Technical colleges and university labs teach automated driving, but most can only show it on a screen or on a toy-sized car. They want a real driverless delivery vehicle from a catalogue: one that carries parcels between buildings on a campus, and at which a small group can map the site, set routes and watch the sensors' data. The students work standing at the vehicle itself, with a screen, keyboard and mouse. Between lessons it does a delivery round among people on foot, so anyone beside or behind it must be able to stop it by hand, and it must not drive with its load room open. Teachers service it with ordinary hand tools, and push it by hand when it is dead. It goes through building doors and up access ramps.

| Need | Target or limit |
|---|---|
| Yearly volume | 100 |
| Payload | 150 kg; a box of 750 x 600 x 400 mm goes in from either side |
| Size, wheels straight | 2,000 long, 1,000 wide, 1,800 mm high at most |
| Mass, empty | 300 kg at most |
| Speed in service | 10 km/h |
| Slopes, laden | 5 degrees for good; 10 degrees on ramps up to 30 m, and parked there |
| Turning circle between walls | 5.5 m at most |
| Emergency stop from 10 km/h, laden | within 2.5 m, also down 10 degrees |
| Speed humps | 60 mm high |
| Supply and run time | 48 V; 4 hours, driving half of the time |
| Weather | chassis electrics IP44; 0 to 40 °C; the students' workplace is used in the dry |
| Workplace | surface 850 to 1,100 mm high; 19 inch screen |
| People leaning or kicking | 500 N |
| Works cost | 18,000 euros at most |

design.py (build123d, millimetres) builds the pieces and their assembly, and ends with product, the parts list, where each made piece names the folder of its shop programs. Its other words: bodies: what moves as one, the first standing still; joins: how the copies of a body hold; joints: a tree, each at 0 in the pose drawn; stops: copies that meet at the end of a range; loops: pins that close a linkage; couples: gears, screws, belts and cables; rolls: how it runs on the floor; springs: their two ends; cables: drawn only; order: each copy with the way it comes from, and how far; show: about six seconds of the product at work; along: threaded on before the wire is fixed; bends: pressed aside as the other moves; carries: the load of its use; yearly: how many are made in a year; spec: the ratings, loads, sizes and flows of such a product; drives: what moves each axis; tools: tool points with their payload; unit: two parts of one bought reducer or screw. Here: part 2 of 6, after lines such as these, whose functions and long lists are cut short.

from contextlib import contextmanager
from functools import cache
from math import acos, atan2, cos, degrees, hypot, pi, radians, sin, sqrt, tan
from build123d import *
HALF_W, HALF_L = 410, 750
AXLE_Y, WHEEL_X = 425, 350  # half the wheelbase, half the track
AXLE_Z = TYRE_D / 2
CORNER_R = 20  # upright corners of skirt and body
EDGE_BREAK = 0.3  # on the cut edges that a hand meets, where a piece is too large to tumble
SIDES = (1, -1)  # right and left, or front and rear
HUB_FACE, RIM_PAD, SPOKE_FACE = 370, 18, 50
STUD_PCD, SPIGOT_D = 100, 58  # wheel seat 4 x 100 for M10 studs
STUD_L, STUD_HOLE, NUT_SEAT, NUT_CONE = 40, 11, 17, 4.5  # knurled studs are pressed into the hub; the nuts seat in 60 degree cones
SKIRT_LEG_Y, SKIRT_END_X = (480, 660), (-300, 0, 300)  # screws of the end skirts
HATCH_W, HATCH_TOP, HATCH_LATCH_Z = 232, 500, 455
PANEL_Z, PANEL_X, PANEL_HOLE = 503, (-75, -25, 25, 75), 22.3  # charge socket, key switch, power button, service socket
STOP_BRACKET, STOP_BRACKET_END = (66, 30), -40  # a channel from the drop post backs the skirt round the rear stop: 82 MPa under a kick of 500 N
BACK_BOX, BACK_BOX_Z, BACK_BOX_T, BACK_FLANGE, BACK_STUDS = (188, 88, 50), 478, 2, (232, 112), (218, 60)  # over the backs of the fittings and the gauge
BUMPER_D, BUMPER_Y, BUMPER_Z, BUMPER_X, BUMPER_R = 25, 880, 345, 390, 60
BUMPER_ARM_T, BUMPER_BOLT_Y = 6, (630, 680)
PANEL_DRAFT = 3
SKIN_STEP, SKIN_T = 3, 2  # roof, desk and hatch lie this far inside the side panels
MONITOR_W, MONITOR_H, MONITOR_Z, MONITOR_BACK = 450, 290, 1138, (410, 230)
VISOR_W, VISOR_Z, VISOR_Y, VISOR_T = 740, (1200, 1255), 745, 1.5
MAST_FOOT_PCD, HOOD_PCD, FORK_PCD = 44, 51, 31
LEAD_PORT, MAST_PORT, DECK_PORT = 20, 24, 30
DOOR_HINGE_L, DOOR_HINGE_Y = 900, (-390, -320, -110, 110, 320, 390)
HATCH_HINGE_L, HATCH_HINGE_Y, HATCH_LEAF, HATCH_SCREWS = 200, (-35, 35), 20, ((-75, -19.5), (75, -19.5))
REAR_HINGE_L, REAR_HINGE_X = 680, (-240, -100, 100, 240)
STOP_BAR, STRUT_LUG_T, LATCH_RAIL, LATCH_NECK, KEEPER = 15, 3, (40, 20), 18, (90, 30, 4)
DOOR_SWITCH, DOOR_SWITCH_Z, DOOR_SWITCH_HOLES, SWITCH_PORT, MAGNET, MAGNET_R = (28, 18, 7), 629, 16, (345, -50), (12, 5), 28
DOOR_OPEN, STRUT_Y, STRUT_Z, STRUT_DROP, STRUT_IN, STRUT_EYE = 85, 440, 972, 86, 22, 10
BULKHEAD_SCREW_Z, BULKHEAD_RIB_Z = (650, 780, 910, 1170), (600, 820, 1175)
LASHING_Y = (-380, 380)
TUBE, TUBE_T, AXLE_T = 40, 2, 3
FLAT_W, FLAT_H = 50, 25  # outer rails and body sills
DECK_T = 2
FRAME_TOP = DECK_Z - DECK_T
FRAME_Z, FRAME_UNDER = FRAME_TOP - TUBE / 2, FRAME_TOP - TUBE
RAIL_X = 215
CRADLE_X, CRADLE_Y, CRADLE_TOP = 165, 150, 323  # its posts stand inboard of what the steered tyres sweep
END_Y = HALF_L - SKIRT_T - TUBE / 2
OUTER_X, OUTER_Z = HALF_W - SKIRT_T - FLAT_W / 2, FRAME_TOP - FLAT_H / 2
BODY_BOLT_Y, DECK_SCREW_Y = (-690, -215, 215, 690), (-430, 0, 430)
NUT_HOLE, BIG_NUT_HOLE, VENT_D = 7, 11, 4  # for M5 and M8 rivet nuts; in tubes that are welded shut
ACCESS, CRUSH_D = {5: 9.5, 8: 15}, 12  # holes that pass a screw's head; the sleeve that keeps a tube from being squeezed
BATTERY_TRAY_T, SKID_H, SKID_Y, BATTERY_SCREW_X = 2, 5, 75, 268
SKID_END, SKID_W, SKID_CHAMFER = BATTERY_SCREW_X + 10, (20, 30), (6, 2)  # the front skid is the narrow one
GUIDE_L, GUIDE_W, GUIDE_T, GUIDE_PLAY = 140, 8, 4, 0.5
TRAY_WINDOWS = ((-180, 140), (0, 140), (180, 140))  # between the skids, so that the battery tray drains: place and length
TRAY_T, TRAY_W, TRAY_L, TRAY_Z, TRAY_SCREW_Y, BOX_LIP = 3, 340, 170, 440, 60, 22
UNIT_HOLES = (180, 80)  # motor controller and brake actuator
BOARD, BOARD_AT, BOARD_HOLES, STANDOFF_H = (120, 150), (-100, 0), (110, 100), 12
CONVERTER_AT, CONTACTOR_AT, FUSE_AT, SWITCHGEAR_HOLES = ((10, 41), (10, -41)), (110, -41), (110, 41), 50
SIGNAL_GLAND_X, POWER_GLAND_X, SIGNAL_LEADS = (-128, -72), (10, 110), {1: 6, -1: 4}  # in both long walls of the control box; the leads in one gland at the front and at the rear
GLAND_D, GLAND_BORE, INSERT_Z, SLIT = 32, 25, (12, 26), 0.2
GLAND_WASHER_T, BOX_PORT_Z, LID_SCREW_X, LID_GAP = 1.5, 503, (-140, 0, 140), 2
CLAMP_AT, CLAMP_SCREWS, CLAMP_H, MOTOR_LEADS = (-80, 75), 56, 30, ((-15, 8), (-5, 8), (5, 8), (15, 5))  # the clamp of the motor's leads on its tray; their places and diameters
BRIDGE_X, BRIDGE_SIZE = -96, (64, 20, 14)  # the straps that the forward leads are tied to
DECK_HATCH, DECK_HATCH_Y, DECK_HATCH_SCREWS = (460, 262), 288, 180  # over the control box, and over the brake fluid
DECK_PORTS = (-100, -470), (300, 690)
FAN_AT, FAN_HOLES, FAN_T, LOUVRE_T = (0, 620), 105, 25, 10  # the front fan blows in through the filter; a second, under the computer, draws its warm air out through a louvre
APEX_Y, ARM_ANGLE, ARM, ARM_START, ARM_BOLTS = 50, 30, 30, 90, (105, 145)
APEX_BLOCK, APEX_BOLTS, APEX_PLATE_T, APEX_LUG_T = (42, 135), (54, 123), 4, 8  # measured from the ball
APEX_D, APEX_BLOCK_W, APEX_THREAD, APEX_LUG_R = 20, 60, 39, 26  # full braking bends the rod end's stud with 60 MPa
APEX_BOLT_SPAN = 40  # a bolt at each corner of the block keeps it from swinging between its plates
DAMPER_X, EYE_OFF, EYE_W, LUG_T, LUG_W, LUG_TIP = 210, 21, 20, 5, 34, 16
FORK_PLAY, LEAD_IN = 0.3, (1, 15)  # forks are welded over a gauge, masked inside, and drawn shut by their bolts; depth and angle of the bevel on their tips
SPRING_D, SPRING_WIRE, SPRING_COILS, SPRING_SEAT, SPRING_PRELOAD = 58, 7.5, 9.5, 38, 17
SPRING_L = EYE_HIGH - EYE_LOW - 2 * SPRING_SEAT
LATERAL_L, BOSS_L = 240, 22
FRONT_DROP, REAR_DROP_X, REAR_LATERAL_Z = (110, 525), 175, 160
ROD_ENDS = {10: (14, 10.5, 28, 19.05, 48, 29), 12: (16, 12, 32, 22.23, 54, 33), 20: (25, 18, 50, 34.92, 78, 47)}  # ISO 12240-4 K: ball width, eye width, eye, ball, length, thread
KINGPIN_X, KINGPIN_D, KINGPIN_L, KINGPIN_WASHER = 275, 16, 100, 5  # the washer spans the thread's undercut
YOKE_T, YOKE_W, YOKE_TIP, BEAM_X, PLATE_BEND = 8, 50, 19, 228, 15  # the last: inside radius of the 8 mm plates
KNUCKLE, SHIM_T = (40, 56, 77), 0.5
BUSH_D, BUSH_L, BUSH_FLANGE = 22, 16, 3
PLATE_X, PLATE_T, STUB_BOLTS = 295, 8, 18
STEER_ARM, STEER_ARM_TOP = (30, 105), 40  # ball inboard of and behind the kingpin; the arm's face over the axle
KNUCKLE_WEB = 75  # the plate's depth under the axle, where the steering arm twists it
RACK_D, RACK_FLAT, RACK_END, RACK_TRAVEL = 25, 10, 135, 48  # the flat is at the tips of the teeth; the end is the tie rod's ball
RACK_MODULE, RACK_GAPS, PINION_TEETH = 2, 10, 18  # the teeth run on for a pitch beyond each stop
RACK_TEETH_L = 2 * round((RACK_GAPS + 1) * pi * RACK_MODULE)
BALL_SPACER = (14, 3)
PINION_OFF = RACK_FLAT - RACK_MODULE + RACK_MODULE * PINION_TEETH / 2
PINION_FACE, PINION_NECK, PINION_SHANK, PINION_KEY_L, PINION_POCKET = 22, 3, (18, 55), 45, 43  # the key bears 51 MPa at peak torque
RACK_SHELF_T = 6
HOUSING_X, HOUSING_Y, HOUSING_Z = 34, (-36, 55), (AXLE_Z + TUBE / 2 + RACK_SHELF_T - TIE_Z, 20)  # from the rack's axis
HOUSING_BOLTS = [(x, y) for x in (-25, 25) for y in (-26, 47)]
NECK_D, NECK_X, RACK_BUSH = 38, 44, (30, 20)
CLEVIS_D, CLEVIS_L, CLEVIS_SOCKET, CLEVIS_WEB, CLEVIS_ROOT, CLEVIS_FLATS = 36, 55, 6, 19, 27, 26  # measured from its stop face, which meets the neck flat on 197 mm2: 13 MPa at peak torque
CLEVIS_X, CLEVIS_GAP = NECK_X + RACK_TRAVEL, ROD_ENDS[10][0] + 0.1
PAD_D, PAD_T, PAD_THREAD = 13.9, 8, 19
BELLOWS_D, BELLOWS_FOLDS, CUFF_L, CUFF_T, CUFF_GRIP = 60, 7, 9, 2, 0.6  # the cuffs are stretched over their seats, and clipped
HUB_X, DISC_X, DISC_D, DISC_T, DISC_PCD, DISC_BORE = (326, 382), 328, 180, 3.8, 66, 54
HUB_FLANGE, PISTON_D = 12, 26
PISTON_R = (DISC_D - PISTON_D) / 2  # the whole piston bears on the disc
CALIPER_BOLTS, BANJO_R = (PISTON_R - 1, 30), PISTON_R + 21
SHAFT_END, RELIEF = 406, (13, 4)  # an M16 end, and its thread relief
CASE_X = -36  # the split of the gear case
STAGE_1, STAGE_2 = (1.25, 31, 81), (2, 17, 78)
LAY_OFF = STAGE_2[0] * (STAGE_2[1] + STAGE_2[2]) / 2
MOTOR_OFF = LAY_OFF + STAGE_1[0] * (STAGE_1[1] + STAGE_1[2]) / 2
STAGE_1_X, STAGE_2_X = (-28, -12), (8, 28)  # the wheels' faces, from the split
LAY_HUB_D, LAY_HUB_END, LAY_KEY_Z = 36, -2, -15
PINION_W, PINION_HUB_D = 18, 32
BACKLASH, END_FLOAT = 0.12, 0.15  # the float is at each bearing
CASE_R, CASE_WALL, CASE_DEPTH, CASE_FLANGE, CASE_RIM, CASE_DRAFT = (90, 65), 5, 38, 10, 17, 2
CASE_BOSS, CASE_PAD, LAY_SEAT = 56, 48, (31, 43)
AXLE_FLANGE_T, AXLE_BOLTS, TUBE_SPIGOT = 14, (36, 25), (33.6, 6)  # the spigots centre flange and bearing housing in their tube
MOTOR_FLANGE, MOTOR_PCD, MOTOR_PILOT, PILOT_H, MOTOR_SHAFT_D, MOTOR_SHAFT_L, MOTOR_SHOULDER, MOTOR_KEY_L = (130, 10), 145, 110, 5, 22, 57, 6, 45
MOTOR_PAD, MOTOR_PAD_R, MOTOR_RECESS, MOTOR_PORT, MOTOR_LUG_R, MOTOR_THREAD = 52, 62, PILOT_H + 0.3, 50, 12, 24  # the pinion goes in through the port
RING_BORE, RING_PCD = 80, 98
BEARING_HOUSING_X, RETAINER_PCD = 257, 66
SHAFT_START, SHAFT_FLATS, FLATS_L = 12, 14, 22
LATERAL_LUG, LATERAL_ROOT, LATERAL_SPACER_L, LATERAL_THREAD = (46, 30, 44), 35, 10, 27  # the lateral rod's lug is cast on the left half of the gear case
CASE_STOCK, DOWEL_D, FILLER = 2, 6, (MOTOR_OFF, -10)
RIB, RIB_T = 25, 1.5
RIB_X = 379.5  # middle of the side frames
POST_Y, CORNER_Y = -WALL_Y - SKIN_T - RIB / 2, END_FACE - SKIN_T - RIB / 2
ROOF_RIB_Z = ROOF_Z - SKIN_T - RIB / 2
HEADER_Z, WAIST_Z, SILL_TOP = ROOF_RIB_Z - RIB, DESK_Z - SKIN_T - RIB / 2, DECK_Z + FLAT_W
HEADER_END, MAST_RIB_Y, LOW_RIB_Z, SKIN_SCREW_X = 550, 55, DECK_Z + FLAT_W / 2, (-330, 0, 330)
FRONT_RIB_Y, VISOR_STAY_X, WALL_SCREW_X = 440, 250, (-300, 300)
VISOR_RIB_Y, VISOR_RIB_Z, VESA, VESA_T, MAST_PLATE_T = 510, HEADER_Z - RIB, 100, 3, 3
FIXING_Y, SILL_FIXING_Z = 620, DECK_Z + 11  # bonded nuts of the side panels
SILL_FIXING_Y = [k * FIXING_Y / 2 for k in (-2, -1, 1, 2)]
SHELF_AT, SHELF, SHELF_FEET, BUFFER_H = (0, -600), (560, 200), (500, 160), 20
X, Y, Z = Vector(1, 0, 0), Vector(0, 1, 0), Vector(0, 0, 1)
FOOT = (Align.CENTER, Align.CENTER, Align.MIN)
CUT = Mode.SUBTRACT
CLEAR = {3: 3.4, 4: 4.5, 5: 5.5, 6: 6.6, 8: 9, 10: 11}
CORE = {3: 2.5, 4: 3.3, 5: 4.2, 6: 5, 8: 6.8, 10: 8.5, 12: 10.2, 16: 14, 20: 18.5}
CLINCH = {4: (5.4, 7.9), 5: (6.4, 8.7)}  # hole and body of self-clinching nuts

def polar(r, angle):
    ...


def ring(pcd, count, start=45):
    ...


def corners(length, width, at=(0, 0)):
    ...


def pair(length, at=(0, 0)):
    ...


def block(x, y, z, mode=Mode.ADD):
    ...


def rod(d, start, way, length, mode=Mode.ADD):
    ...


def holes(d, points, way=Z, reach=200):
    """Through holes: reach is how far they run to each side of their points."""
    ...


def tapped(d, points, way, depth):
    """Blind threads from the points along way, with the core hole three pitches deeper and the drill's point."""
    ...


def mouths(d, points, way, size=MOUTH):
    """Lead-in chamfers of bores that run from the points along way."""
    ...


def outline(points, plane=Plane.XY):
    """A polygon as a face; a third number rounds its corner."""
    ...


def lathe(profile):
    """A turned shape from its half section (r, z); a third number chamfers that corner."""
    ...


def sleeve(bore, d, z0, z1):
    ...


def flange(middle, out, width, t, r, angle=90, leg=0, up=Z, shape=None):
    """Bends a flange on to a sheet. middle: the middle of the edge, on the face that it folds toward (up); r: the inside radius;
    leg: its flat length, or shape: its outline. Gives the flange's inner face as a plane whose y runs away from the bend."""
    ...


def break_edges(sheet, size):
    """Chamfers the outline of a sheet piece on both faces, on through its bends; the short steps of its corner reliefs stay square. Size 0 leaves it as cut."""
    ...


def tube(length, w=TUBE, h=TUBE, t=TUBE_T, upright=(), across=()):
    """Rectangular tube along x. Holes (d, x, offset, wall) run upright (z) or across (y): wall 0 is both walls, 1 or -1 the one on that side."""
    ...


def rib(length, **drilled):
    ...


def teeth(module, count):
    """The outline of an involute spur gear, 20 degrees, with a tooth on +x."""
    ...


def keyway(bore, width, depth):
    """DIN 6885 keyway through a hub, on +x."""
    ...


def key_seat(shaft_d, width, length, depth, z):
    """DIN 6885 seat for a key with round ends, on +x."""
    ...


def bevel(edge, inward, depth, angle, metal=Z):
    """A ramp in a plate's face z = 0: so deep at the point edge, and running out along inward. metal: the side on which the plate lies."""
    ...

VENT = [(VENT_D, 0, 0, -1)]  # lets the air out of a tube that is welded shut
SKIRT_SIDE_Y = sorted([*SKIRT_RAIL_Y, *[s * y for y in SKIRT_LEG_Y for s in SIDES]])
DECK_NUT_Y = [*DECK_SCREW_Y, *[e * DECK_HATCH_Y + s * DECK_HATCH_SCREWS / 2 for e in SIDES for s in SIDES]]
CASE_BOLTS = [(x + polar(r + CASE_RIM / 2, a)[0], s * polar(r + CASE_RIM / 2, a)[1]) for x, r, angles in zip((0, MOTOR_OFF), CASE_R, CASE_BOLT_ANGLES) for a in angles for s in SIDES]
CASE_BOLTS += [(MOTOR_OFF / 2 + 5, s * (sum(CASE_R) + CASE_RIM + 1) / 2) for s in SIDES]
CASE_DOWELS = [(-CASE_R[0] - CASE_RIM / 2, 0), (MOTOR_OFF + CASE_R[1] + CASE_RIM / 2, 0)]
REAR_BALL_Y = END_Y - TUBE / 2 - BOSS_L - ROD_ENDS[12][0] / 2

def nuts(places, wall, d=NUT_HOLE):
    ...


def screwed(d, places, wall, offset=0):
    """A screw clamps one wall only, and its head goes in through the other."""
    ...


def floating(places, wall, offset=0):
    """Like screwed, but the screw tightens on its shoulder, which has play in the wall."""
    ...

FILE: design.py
@cache
def make_outer_rail():
    return tube(2 * (HALF_L - CORNER_R), FLAT_W, FLAT_H, RIB_T, upright=screwed(8, BODY_BOLT_Y, 1, OUTER_X - RIB_X), across=nuts(SKIRT_SIDE_Y, -1))


@cache
def make_end_tube():
    return tube(2 * OUTER_X - FLAT_W, upright=nuts(REAR_HINGE_X, 1), across=nuts(SKIRT_END_X, 1))


@cache
def make_cross_tube():
    return tube(2 * RAIL_X - TUBE, upright=VENT)


@cache
def make_outrigger():
    return tube(OUTER_X - FLAT_W / 2 - RAIL_X - TUBE / 2)


@cache
def make_cradle_post():
    return tube(FRAME_UNDER - CRADLE_TOP + TUBE)


@cache
def make_cradle_rail():
    return tube(2 * CRADLE_Y - TUBE, upright=VENT)


@cache
def make_keel():
    return tube(2 * CRADLE_X - TUBE, upright=VENT)


def drop_post(length):
    """One end stays open; both are deburred, so that it goes in either way up."""
    with BuildPart() as post:
        add(tube(length))
        chamfer(post.faces().filter_by(Axis.X).edges(), EDGE_BREAK)
    return post.part


@cache
def make_front_drop_post():
    return drop_post(FRAME_UNDER - AXLE_Z + TUBE / 2)


@cache
def make_rear_drop_post():
    return drop_post(FRAME_UNDER - REAR_LATERAL_Z + TUBE / 2)


@cache
def make_stop_bracket():
    """Its web lies on z = 0, against the rear skirt; the origin is on the stop button's axis."""
    (height, depth), t, post = STOP_BRACKET, TUBE_T, REAR_DROP_X - TUBE / 2
    flat = height / 2 - 2 * t
    with BuildPart() as bracket:
        block((STOP_BRACKET_END, post), (-flat, flat), (0, t))
        for s in SIDES:
            flange(((STOP_BRACKET_END + post) / 2, s * flat, t), s * Y, post - STOP_BRACKET_END, t, t, leg=depth - 2 * t)
        holes(40, [(0, 0)])
    return bracket.part


@cache
def make_damper_lug():
    with BuildPart() as lug:
        extrude(outline([(-LUG_W / 2, -LUG_TIP, 14), (LUG_W / 2, -LUG_TIP, 14), (LUG_W / 2, EYE_OFF), (-LUG_W / 2, EYE_OFF)]), amount=LUG_T)
        holes(10.3, [(0, 0)])
        bevel((0, -LUG_TIP), Y, *LEAD_IN)
    return lug.part


@cache
def make_apex_lug():
    under, fork, r = CRADLE_TOP - TUBE - AXLE_Z, TUBE / 2 + 0.2, APEX_LUG_R
    half = [(APEX_Y + r, -r, 22), (APEX_Y + r, 18, 16), (fork + 16, under + 30, 3), (fork, under + 30), (fork, under)]
    with BuildPart() as lug:
        extrude(outline(half + [(-p[0], *p[1:]) for p in half[::-1]]), amount=APEX_LUG_T)
        holes(APEX_D + 0.3, pair(2 * APEX_Y))
        bevel((0, -r), Y, *LEAD_IN)
    return lug.part


@cache
def make_lateral_boss():
    """M12 through; the thread is chased after welding."""
    with BuildPart() as boss:
        add(lathe([(6, 0), (13, 0, 0.5), (13, BOSS_L - 8), (8.5, BOSS_L - 3), (8.5, BOSS_L), (6, BOSS_L)]))
    return boss.part


@cache
def make_battery_tray():
    t, flat, length = BATTERY_TRAY_T, HATCH_W / 2 - 4, 2 * (HALF_W - 11)
    with BuildPart() as tray:
        block((-length / 2, length / 2), (-flat, flat), (0, t))
        for s in SIDES:
            flange((0, s * flat, t), s * Y, length - 50, t, t, leg=24)
        holes(CLINCH[5][0], corners(2 * BATTERY_SCREW_X, 2 * SKID_Y) + [(s * (HALF_W - HATCH_LEAF), y) for s in SIDES for y in HATCH_HINGE_Y])
        for x, window in TRAY_WINDOWS:
            slab(window, 2 * SKID_Y - 50, 0, t, 10, (x, 0), CUT)
    return tray.part


@cache
def make_battery_stop():
    """Ends the battery's way over its screws. The fork takes only the narrow skid, so a battery that is turned round keeps its hatch open."""
    slot, reach = (SKID_W[0] + GUIDE_PLAY) / 2, SKID_Y + SKID_W[1] / 2
    prong = [(0, slot), (GUIDE_L - 20, slot), (GUIDE_L, slot + 4, 1), (GUIDE_L, slot + GUIDE_W, 1)]
    near, far = ([(x, SKID_Y + s * y, *r) for x, y, *r in prong] for s in (-1, 1))
    with BuildPart() as stop:
        extrude(outline([(-12, -reach, 2), (0, -reach, 2), (0, near[-1][1], 2), *near[::-1], *far, (-12, far[-1][1], 2)]), amount=GUIDE_T)
    return stop.part


@cache
def make_bumper_arm():
    """x forward from the end of the body, y up from the bar's middle."""
    top, under, reach = FRAME_TOP - 3 - BUMPER_Z, FRAME_UNDER - 3 - BUMPER_Z, BUMPER_Y - HALF_L
    back = BUMPER_BOLT_Y[0] - 18 - HALF_L
    with BuildPart() as arm:
        extrude(outline([(back, top, 5), (back, under + 5, 5), (-100, under + 5, 10), (-55, under - 45, 20), (-55, -20, 25), (20, -20, 30), (reach, -10), (reach, 10),
                         (20, 20, 30), (-10, 20, 6), (-10, under, 4), (-46, under, 3), (-46, top, 4)]), amount=BUMPER_ARM_T / 2, both=True)
        holes(BUMPER_D, [(reach, 0)])
        holes(CLEAR[8], [(y - HALF_L, FRAME_Z - BUMPER_Z) for y in BUMPER_BOLT_Y])
    return arm.part


@cache
def make_deck(broken=EDGE_BREAK):
    with BuildPart() as deck:
        with BuildSketch():
            RectangleRounded(2 * (HALF_W - 3.5), 2 * (HALF_L - 2), CORNER_R)
            with Locations([(0, e * DECK_HATCH_Y) for e in SIDES]):
                RectangleRounded(2 * RAIL_X - TUBE, DECK_HATCH[1] - 30, 6, mode=CUT)
            for x in range(-48, 49, 12):
                with Locations([(at[0] + x, at[1]) for at in (FAN_AT, SHELF_AT)]):
                    SlotOverall(round(2 * sqrt(56 ** 2 - x ** 2)), 8, rotation=90, mode=CUT)  # grilles of the fans
        extrude(amount=DECK_T)
        holes(CLEAR[5], [(s * RAIL_X, y) for s in SIDES for y in DECK_NUT_Y] + [(x, s * END_Y) for s in SIDES for x in REAR_HINGE_X])
        holes(CLEAR[8], [(s * RIB_X, y) for s in SIDES for y in BODY_BOLT_Y])
        holes(CLEAR[6], corners(*SHELF_FEET, SHELF_AT))
        holes(CLEAR[4], corners(FAN_HOLES, FAN_HOLES, FAN_AT) + corners(FAN_HOLES, FAN_HOLES, SHELF_AT))
        holes(DECK_PORT, DECK_PORTS)
        holes(LEAD_PORT, pair(2 * SWITCH_PORT[0], (0, SWITCH_PORT[1])))
        break_edges(deck, broken)
    return deck.part


@cache
def make_deck_hatch():
    with BuildPart() as hatch:
        with BuildSketch():
            RectangleRounded(*DECK_HATCH, 10)
        extrude(amount=DECK_T)
        holes(CLEAR[5], corners(2 * RAIL_X, DECK_HATCH_SCREWS))
    return hatch.part


def tray_wall(out, reach, foot, width, lip):
    """A wall of a tray that hangs under the main rails, with its lip turned outward. reach: to its inner face; foot: its width in the lower bend."""
    t, rise = TRAY_T, FRAME_UNDER - TRAY_Z
    half = [(foot / 2, 0), *[(foot / 2, 1), (width / 2, 1)] * (width > foot), (width / 2, rise - 4 * t)]
    flange(out * (reach - t) + Z * t, out, foot, t, t, shape=half + [(-x, y) for x, y in half[::-1]])
    flange(out * (reach + t) + Z * (rise - 2 * t), Z, width, t, t, leg=lip - t, up=out)


def hat(foot, width):
    for s in SIDES:
        tray_wall(s * X, TRAY_W / 2 - TRAY_T, foot, width, RAIL_X + 15 - TRAY_W / 2)
    holes(CLEAR[5], corners(2 * RAIL_X, 2 * TRAY_SCREW_Y))


@cache
def make_unit_tray():
    """The origin is under its floor."""
    with BuildPart() as tray:
        block((2 * TRAY_T - TRAY_W / 2, TRAY_W / 2 - 2 * TRAY_T), (-TRAY_L / 2, TRAY_L / 2), (0, TRAY_T))
        hat(TRAY_L, TRAY_L)
        holes(CLEAR[5], corners(*UNIT_HOLES) + pair(CLAMP_SCREWS, CLAMP_AT))
    return tray.part


SWITCHGEAR_SCREWS = [p for at in (*CONVERTER_AT, CONTACTOR_AT, FUSE_AT) for p in pair(SWITCHGEAR_HOLES, at)]
LID = 2 * RAIL_X - TUBE - 6, TRAY_L + 2 * BOX_LIP
LID_SCREWS = [(x, s * (TRAY_L / 2 + BOX_LIP - 8)) for x in LID_SCREW_X for s in SIDES]


@cache
def make_control_box():
    """Its walls meet corner to corner."""
    t = TRAY_T
    flat_x, flat_y = TRAY_W / 2 - 2 * t, TRAY_L / 2 - 2 * t
    with BuildPart() as box:
        block((-flat_x, flat_x), (-flat_y, flat_y), (0, t))
        hat(2 * flat_y - 2, 2 * (flat_y + t) - 1)
        for s in SIDES:
            tray_wall(s * Y, flat_y + t, 2 * flat_x - 2, 2 * (flat_x + t) - 1, BOX_LIP)
        holes(GLAND_D + 0.4, [(x, 0, BOX_PORT_Z - TRAY_Z) for x in SIGNAL_GLAND_X + POWER_GLAND_X], Y)
        holes(CLINCH[5][0], LID_SCREWS)
        holes(CLEAR[5], SWITCHGEAR_SCREWS)
        holes(4.2, corners(*BOARD_HOLES, BOARD_AT))
    return box.part


@cache
def make_control_lid():
    with BuildPart() as part:
        with BuildSketch():
            RectangleRounded(*LID, 6)
        extrude(amount=SKIN_T)
        holes(CLEAR[5], LID_SCREWS)
    return part.part


@cache
def make_lid_seal():
    """Sponge, squeezed by a third on to the spacers in its holes."""
    with BuildPart() as seal:
        with BuildSketch():
            RectangleRounded(*LID, 6)
            RectangleRounded(TRAY_W - 12, TRAY_L - 12, 4, mode=CUT)
        extrude(amount=1.5 * LID_GAP)
        holes(8.5, LID_SCREWS)
    return seal.part


def back_box_shape(grown, margin=0):
    """The inside of the back box as a solid on a plate, grown by so much."""
    length, width, depth = BACK_BOX
    with BuildPart() as shape:
        with BuildSketch(Plane.XY.offset(LID_GAP + grown)):
            RectangleRounded(length + 2 * grown, width + 2 * grown, 10 + grown)
        extrude(amount=depth, taper=PANEL_DRAFT)
        fillet(shape.faces().sort_by(Axis.Z)[-1].edges(), 3 + grown)
        block(*[(-size / 2 - margin, size / 2 + margin) for size in BACK_FLANGE], (-10, LID_GAP + grown))
    return shape.part


@cache
def make_back_box():
    """Open toward the rear skirt, whose inner face is z = 0."""
    with BuildPart() as box:
        add(back_box_shape(BACK_BOX_T))
        add(back_box_shape(0), mode=CUT)
        holes(CLEAR[4], corners(*BACK_STUDS))
        holes(LEAD_PORT, [(x, BACK_BOX_Z - PANEL_Z) for x in PANEL_X])
    return box.part


@cache
def make_back_box_seal():
    """Sponge, squeezed by a third as the box seats on its spacers."""
    length, width, _ = BACK_BOX
    with BuildPart() as seal:
        with BuildSketch():
            RectangleRounded(length + 14, width + 14, 17)
            RectangleRounded(length, width, 10, mode=CUT)
        extrude(amount=1.5 * LID_GAP)
    return seal.part


@cache
def make_control_board():
    with BuildPart() as board:
        with BuildSketch():
            Rectangle(*BOARD)
        extrude(amount=1.6)
        holes(3.2, corners(*BOARD_HOLES))
    return board.part


@cache
def make_cable_bridge():
    """A U on its back; the origin is under its floor."""
    (width, length, depth), t = BRIDGE_SIZE, TUBE_T
    with BuildPart() as bridge:
        block((t - width / 2, width / 2 - t), (-length / 2, length / 2), (0, t))
        for s in SIDES:
            flange((s * (width / 2 - t), 0, t), s * X, length, t, t, leg=depth - t)
    return bridge.part


@cache
def make_hatch_stop():
    return tube(HATCH_W + 24, STOP_BAR, STOP_BAR, RIB_T)


# ======== Suspension

ARM_L = (AXLE_Y - TUBE / 2 - APEX_Y) / cos(radians(ARM_ANGLE))
APEX_BLOCK_HOLES = [hole for y in APEX_BOLTS for hole in pair(APEX_BOLT_SPAN, (0, y))]
APEX_HOLES = APEX_BLOCK_HOLES + [polar(r, 90 + s * ARM_ANGLE) for r in ARM_BOLTS for s in SIDES]


@cache
def make_axle_arm():
    """Runs along x from the apex ball; its far end is mitred on to the axle."""
    with BuildPart() as arm:
        length = ARM_L + ARM - ARM_START
        add(Pos(ARM_START + length / 2, 0, 0) * tube(length, ARM, ARM, upright=[(CRUSH_D + 0.2, r - ARM_START - length / 2, 0, 0) for r in ARM_BOLTS]))
        split(bisect_by=Plane((ARM_L, 0, 0), z_dir=(*polar(1, ARM_ANGLE), 0)), keep=Keep.BOTTOM)
    return arm.part


@cache
def make_arm_sleeve():
    """Plug-welded into the arm, and dressed flush."""
    with BuildPart() as part:
        add(sleeve(CLEAR[8], CRUSH_D, -ARM / 2, ARM / 2))
    return part.part


@cache
def make_apex_plate():
    half = [(40, APEX_BLOCK[0], 8), (94, 124, 10), (76, 146, 10)]
    with BuildPart() as plate:
        extrude(outline(half + [(-p[0], *p[1:]) for p in half[::-1]]), amount=APEX_PLATE_T / 2, both=True)
        holes(CLEAR[8], APEX_HOLES)
    return plate.part


@cache
def make_apex_block():
    with BuildPart() as part:
        block((-APEX_BLOCK_W / 2, APEX_BLOCK_W / 2), APEX_BLOCK, (-ARM / 2, ARM / 2))
        tapped(APEX_D, [(0, APEX_BLOCK[0], 0)], Y, APEX_THREAD)
        holes(CLEAR[8], APEX_BLOCK_HOLES)
    return part.part


LATERAL_START, TIE_START = 35, 33  # from a rod end's ball to its rod


@cache
def make_lateral_rod():
    length = LATERAL_L - 2 * LATERAL_START
    with BuildPart() as part:
        add(lathe([(0, 0), (10, 0, 1), (10, length, 1), (0, length)]))
        tapped(12, [(0, 0, 0)], Z, 24)
        tapped(12, [(0, 0, length)], -Z, 24)
    return part.part


@cache
def make_spring():
    with BuildPart() as spring:
        add(sleeve(SPRING_D - 2 * SPRING_WIRE, SPRING_D, 0, SPRING_L))
    return spring.part


# ======== Front axle and steering

YOKE_GAP = KNUCKLE[2] + 2 * (BUSH_FLANGE + SHIM_T) + 0.2
TIE_L = KINGPIN_X - STEER_ARM[0] - RACK_END
CALIPER_HOLES = [(CALIPER_BOLTS[0], s * CALIPER_BOLTS[1]) for s in SIDES]
CALIPER_EAR = [(CALIPER_BOLTS[0] + 13, s * (CALIPER_BOLTS[1] + 12), 11) for s in (-1, 1)]


@cache
def make_front_beam():
    return tube(2 * BEAM_X, t=AXLE_T, upright=VENT)


@cache
def make_yoke():
    """The origin is on the kingpin; x points to the wheel. Its ears are drilled and reamed in line after welding."""
    web, r = BEAM_X + YOKE_T - KINGPIN_X, PLATE_BEND
    with BuildPart() as yoke:
        block((web - YOKE_T, web), (-YOKE_W / 2, YOKE_W / 2), (r - YOKE_GAP / 2, YOKE_GAP / 2 - r))
        reach = YOKE_TIP - web - r
        for s in SIDES:
            flange((web, 0, s * (YOKE_GAP / 2 - r)), s * Z, YOKE_W, YOKE_T, r, up=X,
                   shape=[(-YOKE_W / 2, 0), (YOKE_W / 2, 0), (YOKE_W / 2, 9), (14, reach, YOKE_TIP), (-14, reach, YOKE_TIP), (-YOKE_W / 2, 9)])
        holes(KINGPIN_D, [(0, 0)])
    return yoke.part


@cache
def make_knuckle_block():
    with BuildPart() as part:
        Box(*KNUCKLE)
        holes(BUSH_D, [(0, 0)])
        chamfer(part.edges().filter_by(GeomType.CIRCLE), 0.5)
        rod(20, (KNUCKLE[0] / 2, 0, 0), -X, 6, CUT)
        tapped(8, [(KNUCKLE[0] / 2, y, z) for y, z in corners(2 * STUB_BOLTS, 2 * STUB_BOLTS)], -X, 22)
    return part.part


def knuckle_plate():
    """Steering arm and caliper ear of the right knuckle; the origin is on the stub axle's axis, in its inner face."""
    r, ball_y = PLATE_BEND, -STEER_ARM[1]
    edge, tab = STEER_ARM_TOP - PLATE_T - r, (ball_y - 20, ball_y + 28)
    reach = PLATE_X - KINGPIN_X + STEER_ARM[0] - r
    extrude(outline([(tab[0], edge), (tab[0], -40, 16), (-85, -KNUCKLE_WEB, 20), (-30, -KNUCKLE_WEB, 20), *CALIPER_EAR, (-34, 38, 12), (tab[1] + 14, edge - 8, 5), (tab[1], edge - 8, 5), (tab[1], edge)], Plane.YZ), amount=PLATE_T)
    width, ball = tab[1] - tab[0], sum(tab) / 2 - ball_y
    flange((0, sum(tab) / 2, edge), Z, width, PLATE_T, r, up=-X,
           shape=[(-width / 2, 0), (width / 2, 0), (width / 2, 15), (ball + 14, reach + 16, 12), (ball - 15, reach + 16, 12), (-width / 2, 15)])
    holes(10.3, [(-r - reach, ball_y, STEER_ARM_TOP)], Z, PLATE_T + 1)
    holes(20.4, [(0, 0, 0)], X, PLATE_T + 1)
    holes(CLEAR[8], [(0, y, z) for y, z in corners(2 * STUB_BOLTS, 2 * STUB_BOLTS) + CALIPER_HOLES], X, PLATE_T + 1)


@cache
def make_right_knuckle_plate():
    with BuildPart() as plate:
        knuckle_plate()
    return plate.part


@cache
def make_left_knuckle_plate():
    with BuildPart() as plate:
        knuckle_plate()
        mirror(about=Plane.YZ, mode=Mode.REPLACE)
    return plate.part


STUB_X = PLATE_X + PLATE_T


def nut_end(shoulder, tip):
    d, width = RELIEF
    return [(d / 2, shoulder), (d / 2, shoulder + width), (8, shoulder + width), (8, tip, 1.5), (0, tip)]


@cache
def make_stub_axle():
    seat, end, tip = HUB_X[0] - STUB_X, HUB_X[1] - STUB_X - 1, SHAFT_END - STUB_X
    with BuildPart() as stub:
        add(lathe([(0, -PLATE_T - 5), (9.98, -PLATE_T - 5, 0.8), (9.98, 0), (34, 0, 0.5), (34, PLATE_T, 0.5), (14, PLATE_T, 1), (14, seat), (10, seat), (10, end, 0.5), *nut_end(end, tip)]))
        holes(CLEAR[8], corners(2 * STUB_BOLTS, 2 * STUB_BOLTS))
    return stub.part


def hub(bore):
    """A wheel hub round the given inner half section; z = 0 is its inner end."""
    disc, face, length = DISC_X + DISC_T - HUB_X[0], HUB_FACE - HUB_X[0], HUB_X[1] - HUB_X[0]
    add(lathe([(DISC_BORE / 2 - 0.15, 0, 0.5), (DISC_BORE / 2 - 0.15, disc), (39, disc, 0.5), (39, face - HUB_FLANGE), (62, face - HUB_FLANGE, 0.5), (62, face, 0.5),
               (SPIGOT_D / 2 - 0.05, face), (SPIGOT_D / 2 - 0.05, length, 1), *bore]))
    holes(STUD_HOLE, ring(STUD_PCD, 4))
    tapped(6, [(*p, disc) for p in ring(DISC_PCD, 4, 0)], Z, 14)


@cache
def make_front_hub():
    length, seat = HUB_X[1] - HUB_X[0], 23.49  # 47 N7, for two 6204
    with BuildPart() as part:
        hub([(seat, length, 0.5), (seat, length - 14), (20.5, length - 14), (20.5, 14), (seat, 14), (seat, 0, 0.5)])
    return part.part


@cache
def make_rear_hub():
    with BuildPart() as part:
        hub([(11, HUB_X[1] - HUB_X[0], 0.5), (11, 0, 0.5)])
        keyway(22, 6, 2.8)
    return part.part


@cache
def make_bearing_spacer():
    with BuildPart() as spacer:
        add(sleeve(20.2, 27, 0, HUB_X[1] - HUB_X[0] - 28))
    return spacer.part


@cache
def make_brake_disc():
    with BuildPart() as disc:
        Cylinder(DISC_D / 2, DISC_T, align=FOOT)
        holes(DISC_BORE, [(0, 0)])
        holes(CLEAR[6], ring(DISC_PCD, 4, 0))
        holes(20, ring(STUD_PCD, 8))
        holes(6, ring(2 * PISTON_R, 12, 0))
    return disc.part


@cache
def make_rack():
    """Runs along z, with its teeth toward +y."""
    m, pitch_line, end, r = RACK_MODULE, RACK_FLAT - RACK_MODULE, CLEVIS_X + CLEVIS_SOCKET, RACK_D / 2
    half_gap = lambda y: (pi * m / 2 + BACKLASH) / 2 + (y - pitch_line) * tan(radians(20))
    root = pitch_line - 1.25 * m
    with BuildPart() as rack:
        add(lathe([(0, -end), (r, -end, 1), (r, end, 1), (0, end)]))
        block((-r, r), (RACK_FLAT, r), (-RACK_TEETH_L / 2, RACK_TEETH_L / 2), CUT)
        gap = outline([(root, -half_gap(root)), (root, half_gap(root)), (r, half_gap(r)), (r, -half_gap(r))], Plane.YZ)
        extrude([Pos(0, 0, k * pi * m) * gap for k in range(-RACK_GAPS, RACK_GAPS + 1)], amount=r, both=True, mode=CUT)
        for s in SIDES:
            tapped(8, [(0, 0, s * end)], -s * Z, 20)
    return rack.part


def clevis_blank():
    socket, r = RACK_D / 2 + 0.03, CLEVIS_D / 2
    return lathe([(CLEAR[8] / 2, CLEVIS_SOCKET), (socket, CLEVIS_SOCKET), (socket, 0, 0.3), (r, 0, 0.5), (r, CLEVIS_L, 1), (CLEAR[8] / 2, CLEVIS_L)])


@cache
def make_rack_end():
    """A clevis for the tie rod. Its face z = 0 ends the rack's travel."""
    with BuildPart() as clevis:
        add(clevis_blank())
        for y in ((-CLEVIS_D, -CLEVIS_FLATS / 2), (-CLEVIS_GAP / 2, CLEVIS_GAP / 2), (CLEVIS_FLATS / 2, CLEVIS_D)):
            block((-CLEVIS_D, CLEVIS_D), y, (CLEVIS_ROOT, CLEVIS_L), CUT)
        rod(14, (0, 0, CLEVIS_WEB), Z, CLEVIS_L, CUT)
        holes(10.2, [(0, 0, RACK_END - CLEVIS_X)], Y)
    return clevis.part


def pad_blank():
    return lathe([(0, 0), (PAD_D / 2, 0, 0.5), (PAD_D / 2, -PAD_T - 2), (0, -PAD_T - 2)])


@cache
def make_rack_pad():
    """Backs the rack behind the pinion; its set screw takes up the wear."""
    with BuildPart() as pad:
        add(pad_blank())
        holes(RACK_D, [(0, 0, -PAD_T - RACK_D / 2)], X)
    return pad.part


@cache
def make_rack_housing():
    """Packed with grease. The motor's flange closes the pinion's pocket, and the bellows close the necks."""
    with BuildPart() as housing:
        block((-HOUSING_X, HOUSING_X), HOUSING_Y, HOUSING_Z)
        rod(NECK_D, (-NECK_X, 0, 0), X, 2 * NECK_X)
        holes(RACK_BUSH[0], [(0, 0, 0)], X)
        for s in SIDES:
            mouths(RACK_BUSH[0], [(s * NECK_X, 0, 0)], -s * X)
        rod(PINION_POCKET, (0, PINION_OFF, -PINION_FACE / 2 - PINION_NECK), Z, 2 * RACK_D, CUT)
        mouths(PINION_POCKET, [(0, PINION_OFF, HOUSING_Z[1])], -Z)
        rod(CORE[16], (0, HOUSING_Y[0], 0), Y, -HOUSING_Y[0], CUT)
        rod(16, (0, HOUSING_Y[0], 0), Y, PAD_THREAD, CUT)  # M16
        holes(CLEAR[6], HOUSING_BOLTS)
    return housing.part


@cache
def make_rack_shelf():
    """Lies on the beam; the origin is under the rack."""
    beam = STEER_ARM[1]
    half = [(HOUSING_X + 4, HOUSING_Y[0], 4), (HOUSING_X + 4, BELLOWS_D / 2, 10), (62, beam - TUBE / 2, 6), (62, beam + 10, 4)]
    with BuildPart() as shelf:
        extrude(outline(half + [(-p[0], *p[1:]) for p in half[::-1]]), amount=-RACK_SHELF_T)
        holes(CLEAR[6], HOUSING_BOLTS)
    return shelf.part


def gear(module, count, width, bore, hub_length=None, start=0):
    length = hub_length or width
    extrude(Pos(0, 0, start) * teeth(module, count), amount=width)
    add(lathe([(0, 0), (bore / 2 + 0.5, 0), (bore / 2, 0.5), (bore / 2, length - 0.5), (bore / 2 + 0.5, length), (0, length)]), mode=CUT)


@cache
def make_steering_pinion():
    """Cut on its shank, which is keyed in the gearbox's hollow shaft; z = 0 is its shoulder."""
    d, length = PINION_SHANK
    with BuildPart() as pinion:
        add(lathe([(0, -length), (d / 2 - 0.005, -length, 0.8), (d / 2 - 0.005, 0), (13, 0), (13, PINION_NECK), (0, PINION_NECK)]))
        extrude(Pos(0, 0, PINION_NECK) * teeth(RACK_MODULE, PINION_TEETH), amount=PINION_FACE)
        key_seat(d, 6, PINION_KEY_L, 3.5, -length / 2)
        tapped(6, [(0, 0, -length)], Z, 14)
    return pinion.part


@cache
def make_tie_rod():
    with BuildPart() as part:
        add(lathe([(5, 0), (8, 0, 0.5), (8, TIE_L - 2 * TIE_START, 0.5), (5, TIE_L - 2 * TIE_START)]))  # M10 through
    return part.part


@cache
def make_ball_spacer():
    with BuildPart() as spacer:
        add(sleeve(10.2, BALL_SPACER[0], 0, BALL_SPACER[1]))
    return spacer.part


# ======== Rear axle


def hull(first, second, z):
    """Two circles (x, r) on the x axis, and the band round them."""
    lean = degrees(acos((first[1] - second[1]) / (second[0] - first[0])))
    a, b = ([Vector(x, 0, z) + Vector(polar(r, angle)) for angle in angles] for (x, r), angles in ((first, (lean, 180, -lean)), (second, (-lean, 0, lean))))
    return Face(Wire([Edge.make_three_point_arc(*a), Edge.make_line(a[2], b[0]), Edge.make_three_point_arc(*b), Edge.make_line(b[2], a[0])]))


def case_outline(grown, z):
    return hull((0, CASE_R[0] + grown), (MOTOR_OFF, CASE_R[1] + grown), z)


AXLE_SCREWS = corners(2 * AXLE_BOLTS[0], 2 * AXLE_BOLTS[1])
MOTOR_BOLTS = [(MOTOR_OFF + x, y) for x, y in ring(MOTOR_PCD, 4)]
LATERAL_SEAT = Vector(REAR_BALL_Y - ROD_ENDS[12][0] / 2 - LATERAL_SPACER_L - AXLE_Y, REAR_LATERAL_Z - AXLE_Z, CASE_X - REAR_DROP_X + LATERAL_L)

def case_room(lugs=False):
    """The hollow of a half of the gear case, round its bosses. z = 0 is the split, and x points to the motor."""
    bosses = [((LAY_OFF, 0), 26)] + [(p, MOTOR_LUG_R) for p in MOTOR_BOLTS if lugs and p[0] < MOTOR_OFF]
    with BuildPart() as room:
        extrude(case_outline(-CASE_WALL + CASE_STOCK * tan(radians(CASE_DRAFT)), -CASE_STOCK), amount=CASE_DEPTH + CASE_STOCK, taper=CASE_DRAFT)
        fillet(room.faces().sort_by(Axis.Z)[-1].edges(), 3)
        add([Pos(*p) * lathe([(0, LAY_SEAT[0]), (r, LAY_SEAT[0]), (r + 2, CASE_DEPTH), (0, CASE_DEPTH)]) for p, r in bosses], mode=CUT)
    return room.part


def case_lugs(stock):
    """Four lugs for the motor's flange, and one for the lateral rod."""
    grown, (length, width, height), (x, y, _) = stock * tan(radians(CASE_DRAFT)), LATERAL_LUG, LATERAL_SEAT
    foot = hull((MOTOR_PAD_R - 2 * MOTOR_LUG_R, MOTOR_LUG_R + grown), (MOTOR_PCD / 2, MOTOR_LUG_R + grown), -stock)
    for angle in range(45, 360, 90):
        extrude(Pos(MOTOR_OFF, 0) * Rot(0, 0, angle) * foot, amount=MOTOR_PAD + 2 * stock, taper=CASE_DRAFT)
    front, back, low, high = x - length - grown, x + 1.5 * CASE_STOCK + grown, y - width / 2 - grown, y + LATERAL_ROOT + grown
    extrude(outline([(front, low, 8 + grown), (back, low, 4 + grown), (back, high, 4 + grown), (front, high, 8 + grown)], Plane.XY.offset(-stock)), amount=height + stock, taper=CASE_DRAFT)


def case_casting(stock=0, lugs=False):
    """A half of the gear case as it is cast, with stock on the faces that are cut. The half with the lugs keeps the back of its flange as cast."""
    slope, floor, room = tan(radians(CASE_DRAFT)), CASE_DEPTH + CASE_WALL, case_room(lugs)
    pad, pad_r = (MOTOR_PAD, MOTOR_PAD_R) if lugs else (CASE_PAD, 48)
    with BuildPart() as case:
        extrude(case_outline(0, CASE_FLANGE), amount=floor - CASE_FLANGE, taper=CASE_DRAFT)
        fillet(case.faces().sort_by(Axis.Z)[-1].edges(), 6)
        extrude(case_outline(CASE_RIM + stock * slope, -stock), amount=CASE_FLANGE + (1 if lugs else 2) * stock, taper=CASE_DRAFT)
        extrude(case_outline(1, CASE_FLANGE), amount=CASE_STOCK, taper=CASE_DRAFT)
        add(lathe([(0, floor), (55, floor), (55 - (CASE_BOSS + stock - floor) * slope, CASE_BOSS + stock), (0, CASE_BOSS + stock)]))
        extrude(hull((LAY_OFF, 26), (MOTOR_OFF, pad_r), floor - 6), amount=pad + stock - floor + 6, taper=CASE_DRAFT)
        if lugs:
            case_lugs(stock)
        else:  # the cut on the flange's back runs out on a slope at the wall's foot, and leaves no square edge
            extrude(case_outline(1 - CASE_STOCK * slope, CASE_FLANGE + CASE_STOCK), amount=3, taper=30)
        add(room, mode=CUT)
    return case.part


def case_seats():
    """What is cut in both halves: the seats of a 6006 and a 6203, the axle flange's threads and the dowel holes.
    The case is filled with fluid grease for life; flange sealant closes its split, the motor's face and the axle flanges"""
    holes(55, [(0, 0)])
    rod(40, (LAY_OFF, 0, 0), Z, LAY_SEAT[1] + END_FLOAT, CUT)
    rod(32, (LAY_OFF, 0, 0), Z, LAY_SEAT[1] + 0.7, CUT)
    holes(8, AXLE_SCREWS)  # M8
    holes(DOWEL_D, CASE_DOWELS)
    for d, points, way in ((55, [(0, 0, CASE_DEPTH)], Z), (55, [(0, 0, CASE_BOSS)], -Z), (40, [(LAY_OFF, 0, LAY_SEAT[0])], Z), (DOWEL_D, CASE_DOWELS, Z)):
        mouths(d, points, way)


def faced(case, z):
    """The face that the mill leaves on a half of the gear case, so high over its split."""
    return case.faces().filter_by(Plane.XY).filter_by_position(Axis.Z, z - 0.1, z + 0.1).sort_by(SortBy.AREA)[-1]


def lateral_face(case):
    """The milled face of the lateral rod's lug."""
    return case.faces().filter_by(Plane.YZ).filter_by_position(Axis.X, LATERAL_SEAT.X - 0.1, LATERAL_SEAT.X + 0.1)[0]


def dowel_exits(case):
    """The edges where the dowels come out of the flange's back."""
    return [edge for edge in case.edges() if any((edge.center() - Vector(*p, CASE_FLANGE)).length < 0.6 * DOWEL_D for p in CASE_DOWELS)]


@cache
def make_left_gear_case(broken=EDGE_BREAK):
    with BuildPart() as case:
        add(case_casting(lugs=True))
        case_seats()
        holes(6, CASE_BOLTS)  # M6
        holes(MOTOR_PORT, [(MOTOR_OFF, 0)])
        rod(MOTOR_PILOT, (MOTOR_OFF, 0, MOTOR_PAD), -Z, MOTOR_RECESS, CUT)
        mouths(MOTOR_PILOT, [(MOTOR_OFF, 0, MOTOR_PAD)], -Z)
        tapped(8, [(*p, MOTOR_PAD) for p in MOTOR_BOLTS], -Z, MOTOR_THREAD)
        x, y, _ = LATERAL_SEAT
        block((x, x + 10), (y - LATERAL_LUG[1], y + LATERAL_ROOT + 1), (0, CASE_BOSS), CUT)
        tapped(12, [LATERAL_SEAT], -X, LATERAL_THREAD)
        if broken:
            for z, least in ((0, 40), (MOTOR_PAD, 0), (CASE_BOSS, 0)):  # round the lugs' feet the break is cut, but not drawn
                chamfer([edge for edge in faced(case, z).outer_wire().edges() if edge.length > least], broken)
            chamfer([edge for edge in lateral_face(case).outer_wire().edges() if edge.center().Z > 1], broken)
            chamfer(dowel_exits(case), broken)
    return case.part


def dowel_slot():
    """The second dowel only keeps the right half from turning."""
    with BuildSketch() as slot:
        with Locations(CASE_DOWELS[1]):
            SlotOverall(DOWEL_D + 1, DOWEL_D)
    return slot.face()


@cache
def make_right_gear_case(broken=EDGE_BREAK):
    with BuildPart() as case:
        add(case_casting())
        case_seats()
        extrude(dowel_slot(), amount=CASE_FLANGE, mode=CUT)
        holes(CLEAR[6], CASE_BOLTS)
        holes(12, [FILLER])  # M12
        if broken:
            for z in (0, CASE_FLANGE, CASE_PAD, CASE_BOSS):
                chamfer(faced(case, z).outer_wire().edges(), broken)
            chamfer(dowel_exits(case), broken)
    return case.part


PINION_L, PINION_START = MOTOR_SHAFT_L - MOTOR_SHOULDER + 0.5, MOTOR_PAD + STAGE_1_X[0] - 1 - MOTOR_SHOULDER
MOTOR_KEY_Z = (MOTOR_SHOULDER + MOTOR_SHAFT_L) / 2


@cache
def make_motor_pinion():
    """Its hub takes the whole shaft, and is drawn against the shoulder by a screw in the shaft's end."""
    with BuildPart() as pinion:
        rod(PINION_HUB_D, (0, 0, 0), Z, PINION_L)
        gear(*STAGE_1[:2], PINION_W, MOTOR_SHAFT_D, PINION_L, PINION_START)
        keyway(MOTOR_SHAFT_D, 6, 2.8)
    return pinion.part


@cache
def make_lay_gear():
    with BuildPart() as wheel:
        rod(LAY_HUB_D, (0, 0, 0), Z, LAY_HUB_END - STAGE_1_X[0])
        gear(STAGE_1[0], STAGE_1[2], STAGE_1_X[1] - STAGE_1_X[0], 20, LAY_HUB_END - STAGE_1_X[0])
        keyway(20, 6, 2.8)
    return wheel.part


@cache
def make_layshaft():
    (inner, outer), (first, last) = LAY_SEAT, (STAGE_2_X[0] - 2, STAGE_2_X[1] + 1)
    with BuildPart() as shaft:
        seat = 8.506  # 17 m5
        add(lathe([(0, -outer), (seat, -outer, 0.8), (seat, STAGE_1_X[0] + 0.5), (9.99, STAGE_1_X[0] + 0.5, 0.3), (9.99, LAY_HUB_END), (14, LAY_HUB_END), (14, first),
                   (11.5, last), (11.5, inner), (seat, inner), (seat, outer, 0.8), (0, outer)]))
        extrude(Pos(0, 0, first) * teeth(*STAGE_2[:2]), amount=last - first)
        key_seat(20, 6, 22, 3.5, LAY_KEY_Z)
    return shaft.part


@cache
def make_lay_spacer():
    with BuildPart() as spacer:
        add(sleeve(17.1, 24, 0, LAY_SEAT[0] + STAGE_1_X[0]))
    return spacer.part


@cache
def make_final_gear():
    with BuildPart() as wheel:
        gear(STAGE_2[0], STAGE_2[2], STAGE_2_X[1] - STAGE_2_X[0], RING_BORE)
        holes(CLEAR[6], ring(RING_PCD, 6, 30))
    return wheel.part


SEAL_Z = 3  # where a seal's seat starts, from the flange's face


@cache
def make_axle_flange():
    """z = 0 seats on the gear case; the spigot holds the differential's bearing, and carries a 20 x 35 x 7 seal."""
    nose, spigot, tip = CASE_DEPTH + 13 + END_FLOAT - CASE_BOSS, TUBE_SPIGOT[0] / 2, AXLE_FLANGE_T + TUBE_SPIGOT[1]
    with BuildPart() as part:
        add(lathe([(23.5, nose), (27.48, nose, 0.5), (27.48, 0), (54, 0, 0.5), (54, AXLE_FLANGE_T, 0.5), (spigot, AXLE_FLANGE_T), (spigot, tip, 1), (12, tip),
                   (12, 7 - SEAL_Z), (17.5, 7 - SEAL_Z), (17.5, -SEAL_Z - 0.5, 0.5), (23.5, -SEAL_Z - 0.5)]))
        holes(CLEAR[8], AXLE_SCREWS)
    return part.part


def axle_tube_length(side):
    return BEARING_HOUSING_X - side * CASE_X - CASE_BOSS - AXLE_FLANGE_T


@cache
def make_right_axle_tube():
    return tube(axle_tube_length(1), t=AXLE_T)


@cache
def make_left_axle_tube():
    return tube(axle_tube_length(-1), t=AXLE_T)


@cache
def make_bearing_housing():
    """The seat of its 6205 is bored after welding, true to the axle flange."""
    length, spigot, tip = PLATE_X - BEARING_HOUSING_X, TUBE_SPIGOT[0] / 2, -TUBE_SPIGOT[1]
    with BuildPart() as housing:
        add(lathe([(13, tip), (spigot, tip, 1), (spigot, 0), (40, 0, 1), (40, length, 0.5), (26, length, 0.5), (26, length - 15), (22.5, length - 15), (22.5, length - 18),
                   (16.5, length - 18), (16.5, 6), (13, 6)]))
        tapped(6, [(*p, length) for p in ring(RETAINER_PCD, 4)], -Z, 14)
    return housing.part


@cache
def make_retainer_plate():
    with BuildPart() as plate:
        extrude(outline([(-40, -42, 32), *CALIPER_EAR, (-40, 42, 32)]), amount=PLATE_T)
        holes(44, [(0, 0)])
        holes(CLEAR[6], ring(RETAINER_PCD, 4))
        holes(CLEAR[8], CALIPER_HOLES)
    return plate.part


HUB_KEY_Z = sum(HUB_X) / 2 - PLATE_X


def half_shaft(side):
    """z = 0 is the outer face of its wheel bearing."""
    start, seat, end, tip = side * CASE_X + SHAFT_START - PLATE_X, HUB_X[0] - PLATE_X - 1, HUB_X[1] - PLATE_X - 3, SHAFT_END - PLATE_X
    add(lathe([(0, start), (10, start, 1.2), (10, start + 70), (11.5, start + 74), (11.5, -29), (15.5, -23), (15.5, -15), (12.506, -15), (12.506, seat, 0.5),
               (10.99, seat), (10.99, end, 0.5), *nut_end(end, tip)]))
    for s in SIDES:
        block((-11, 11), (s * SHAFT_FLATS / 2, s * 11), (start, start + FLATS_L), CUT)
    key_seat(22, 6, 32, 3.5, HUB_KEY_Z)


@cache
def make_right_half_shaft():
    with BuildPart() as shaft:
        half_shaft(1)
    return shaft.part


@cache
def make_left_half_shaft():
    with BuildPart() as shaft:
        half_shaft(-1)
    return shaft.part


@cache
def make_hub_spacer():
    with BuildPart() as spacer:
        add(sleeve(25.1, 33, 0, HUB_X[0] - PLATE_X))
    return spacer.part


@cache
def make_lateral_spacer():
    with BuildPart() as spacer:
        add(lathe([(6.1, 0), (13, 0), (13, 2), (8.5, LATERAL_SPACER_L - 3), (8.5, LATERAL_SPACER_L), (6.1, LATERAL_SPACER_L)]))
    return spacer.part


# ======== Body frame

RIB_SPAN, ROOF_SPAN = 2 * RIB_X - RIB, 2 * RIB_X
WAIST_L = CORNER_Y - POST_Y - SKIN_T
HEADER_Y, WAIST_Y = (HEADER_END - POST_Y - RIB / 2) / 2, POST_Y + (RIB + WAIST_L) / 2  # their middles


@cache
def make_sill():
    low = SILL_FIXING_Z - LOW_RIB_Z
    return tube(2 * CORNER_Y + RIB, FLAT_H, FLAT_W, RIB_T, upright=nuts(BODY_BOLT_Y, -1, BIG_NUT_HOLE),
                across=screwed(5, [0], -1, low) + floating(SILL_FIXING_Y, -1, low) + nuts(LASHING_Y, 1, BIG_NUT_HOLE))


@cache
def make_door_post():
    length = HEADER_Z - RIB / 2 - SILL_TOP
    return rib(length, across=nuts([z - SILL_TOP - length / 2 for z in BULKHEAD_SCREW_Z], 1))


@cache
def make_corner_post():
    return rib(WAIST_Z - RIB / 2 - SILL_TOP, upright=VENT)


@cache
def make_header():
    return rib(HEADER_END + POST_Y + RIB / 2, upright=nuts([y - HEADER_Y for y in DOOR_HINGE_Y], -1))


@cache
def make_waist_rail():
    return rib(WAIST_L, across=floating([FIXING_Y - WAIST_Y], -1))


@cache
def make_end_rib():
    return rib(RIB_SPAN, upright=nuts(SKIN_SCREW_X, 1))


@cache
def make_wall_rib():
    return rib(RIB_SPAN, across=nuts((-VESA / 2, VESA / 2), 1))


@cache
def make_rear_roof_rib():
    return rib(ROOF_SPAN, upright=nuts(SKIN_SCREW_X, 1), across=nuts((-VESA / 2, VESA / 2), 1) + nuts(WALL_SCREW_X, -1))


@cache
def make_front_roof_rib():
    return rib(ROOF_SPAN, upright=nuts(SKIN_SCREW_X, 1))


@cache
def make_mast_rib():
    return rib(ROOF_SPAN)


@cache
def make_visor_rib():
    return rib(ROOF_SPAN, across=screwed(5, (-VISOR_STAY_X, VISOR_STAY_X), 1))


@cache
def make_mast_plate():
    with BuildPart() as plate:
        Box(120, 2 * MAST_RIB_Y - RIB, MAST_PLATE_T, align=FOOT)
        holes(CLEAR[5], ring(MAST_FOOT_PCD, 4))
        holes(MAST_PORT, [(0, 0)])
    return plate.part


MONITOR_PLATE_HOLES = [(x, z - MONITOR_Z) for x, _ in pair(VESA) for z in (WAIST_Z, ROOF_RIB_Z)]


@cache
def make_monitor_plate():
    low, high = WAIST_Z - 11 - MONITOR_Z, ROOF_RIB_Z + 10 - MONITOR_Z
    with BuildPart() as plate:
        extrude(outline([(-65, low, 6), (65, low, 6), (65, high, 6), (-65, high, 6)]), amount=VESA_T)
        holes(CLEAR[4], corners(VESA, VESA))  # VESA 100
        holes(CLEAR[5], MONITOR_PLATE_HOLES)
    return plate.part


STAY_L = VISOR_Y - VISOR_T - VISOR_RIB_Y - RIB / 2


@cache
def make_visor_stay():
    with BuildPart() as stay:
        add(lathe([(0, 0), (6, 0, 0.5), (6, STAY_L, 0.5), (0, STAY_L)]))
        tapped(5, [(0, 0, 0)], Z, 16)
        tapped(5, [(0, 0, STAY_L)], -Z, 16)
    return stay.part


BOSS_REACH = POST_Y - RIB / 2 - STRUT_Y - STRUT_EYE / 2


@cache
def make_strut_boss():
    with BuildPart() as boss:
        add(lathe([(2.5, 0), (8, 0, 0.5), (8, BOSS_REACH, 0.5), (2.5, BOSS_REACH)]))  # M5 through
    return boss.part
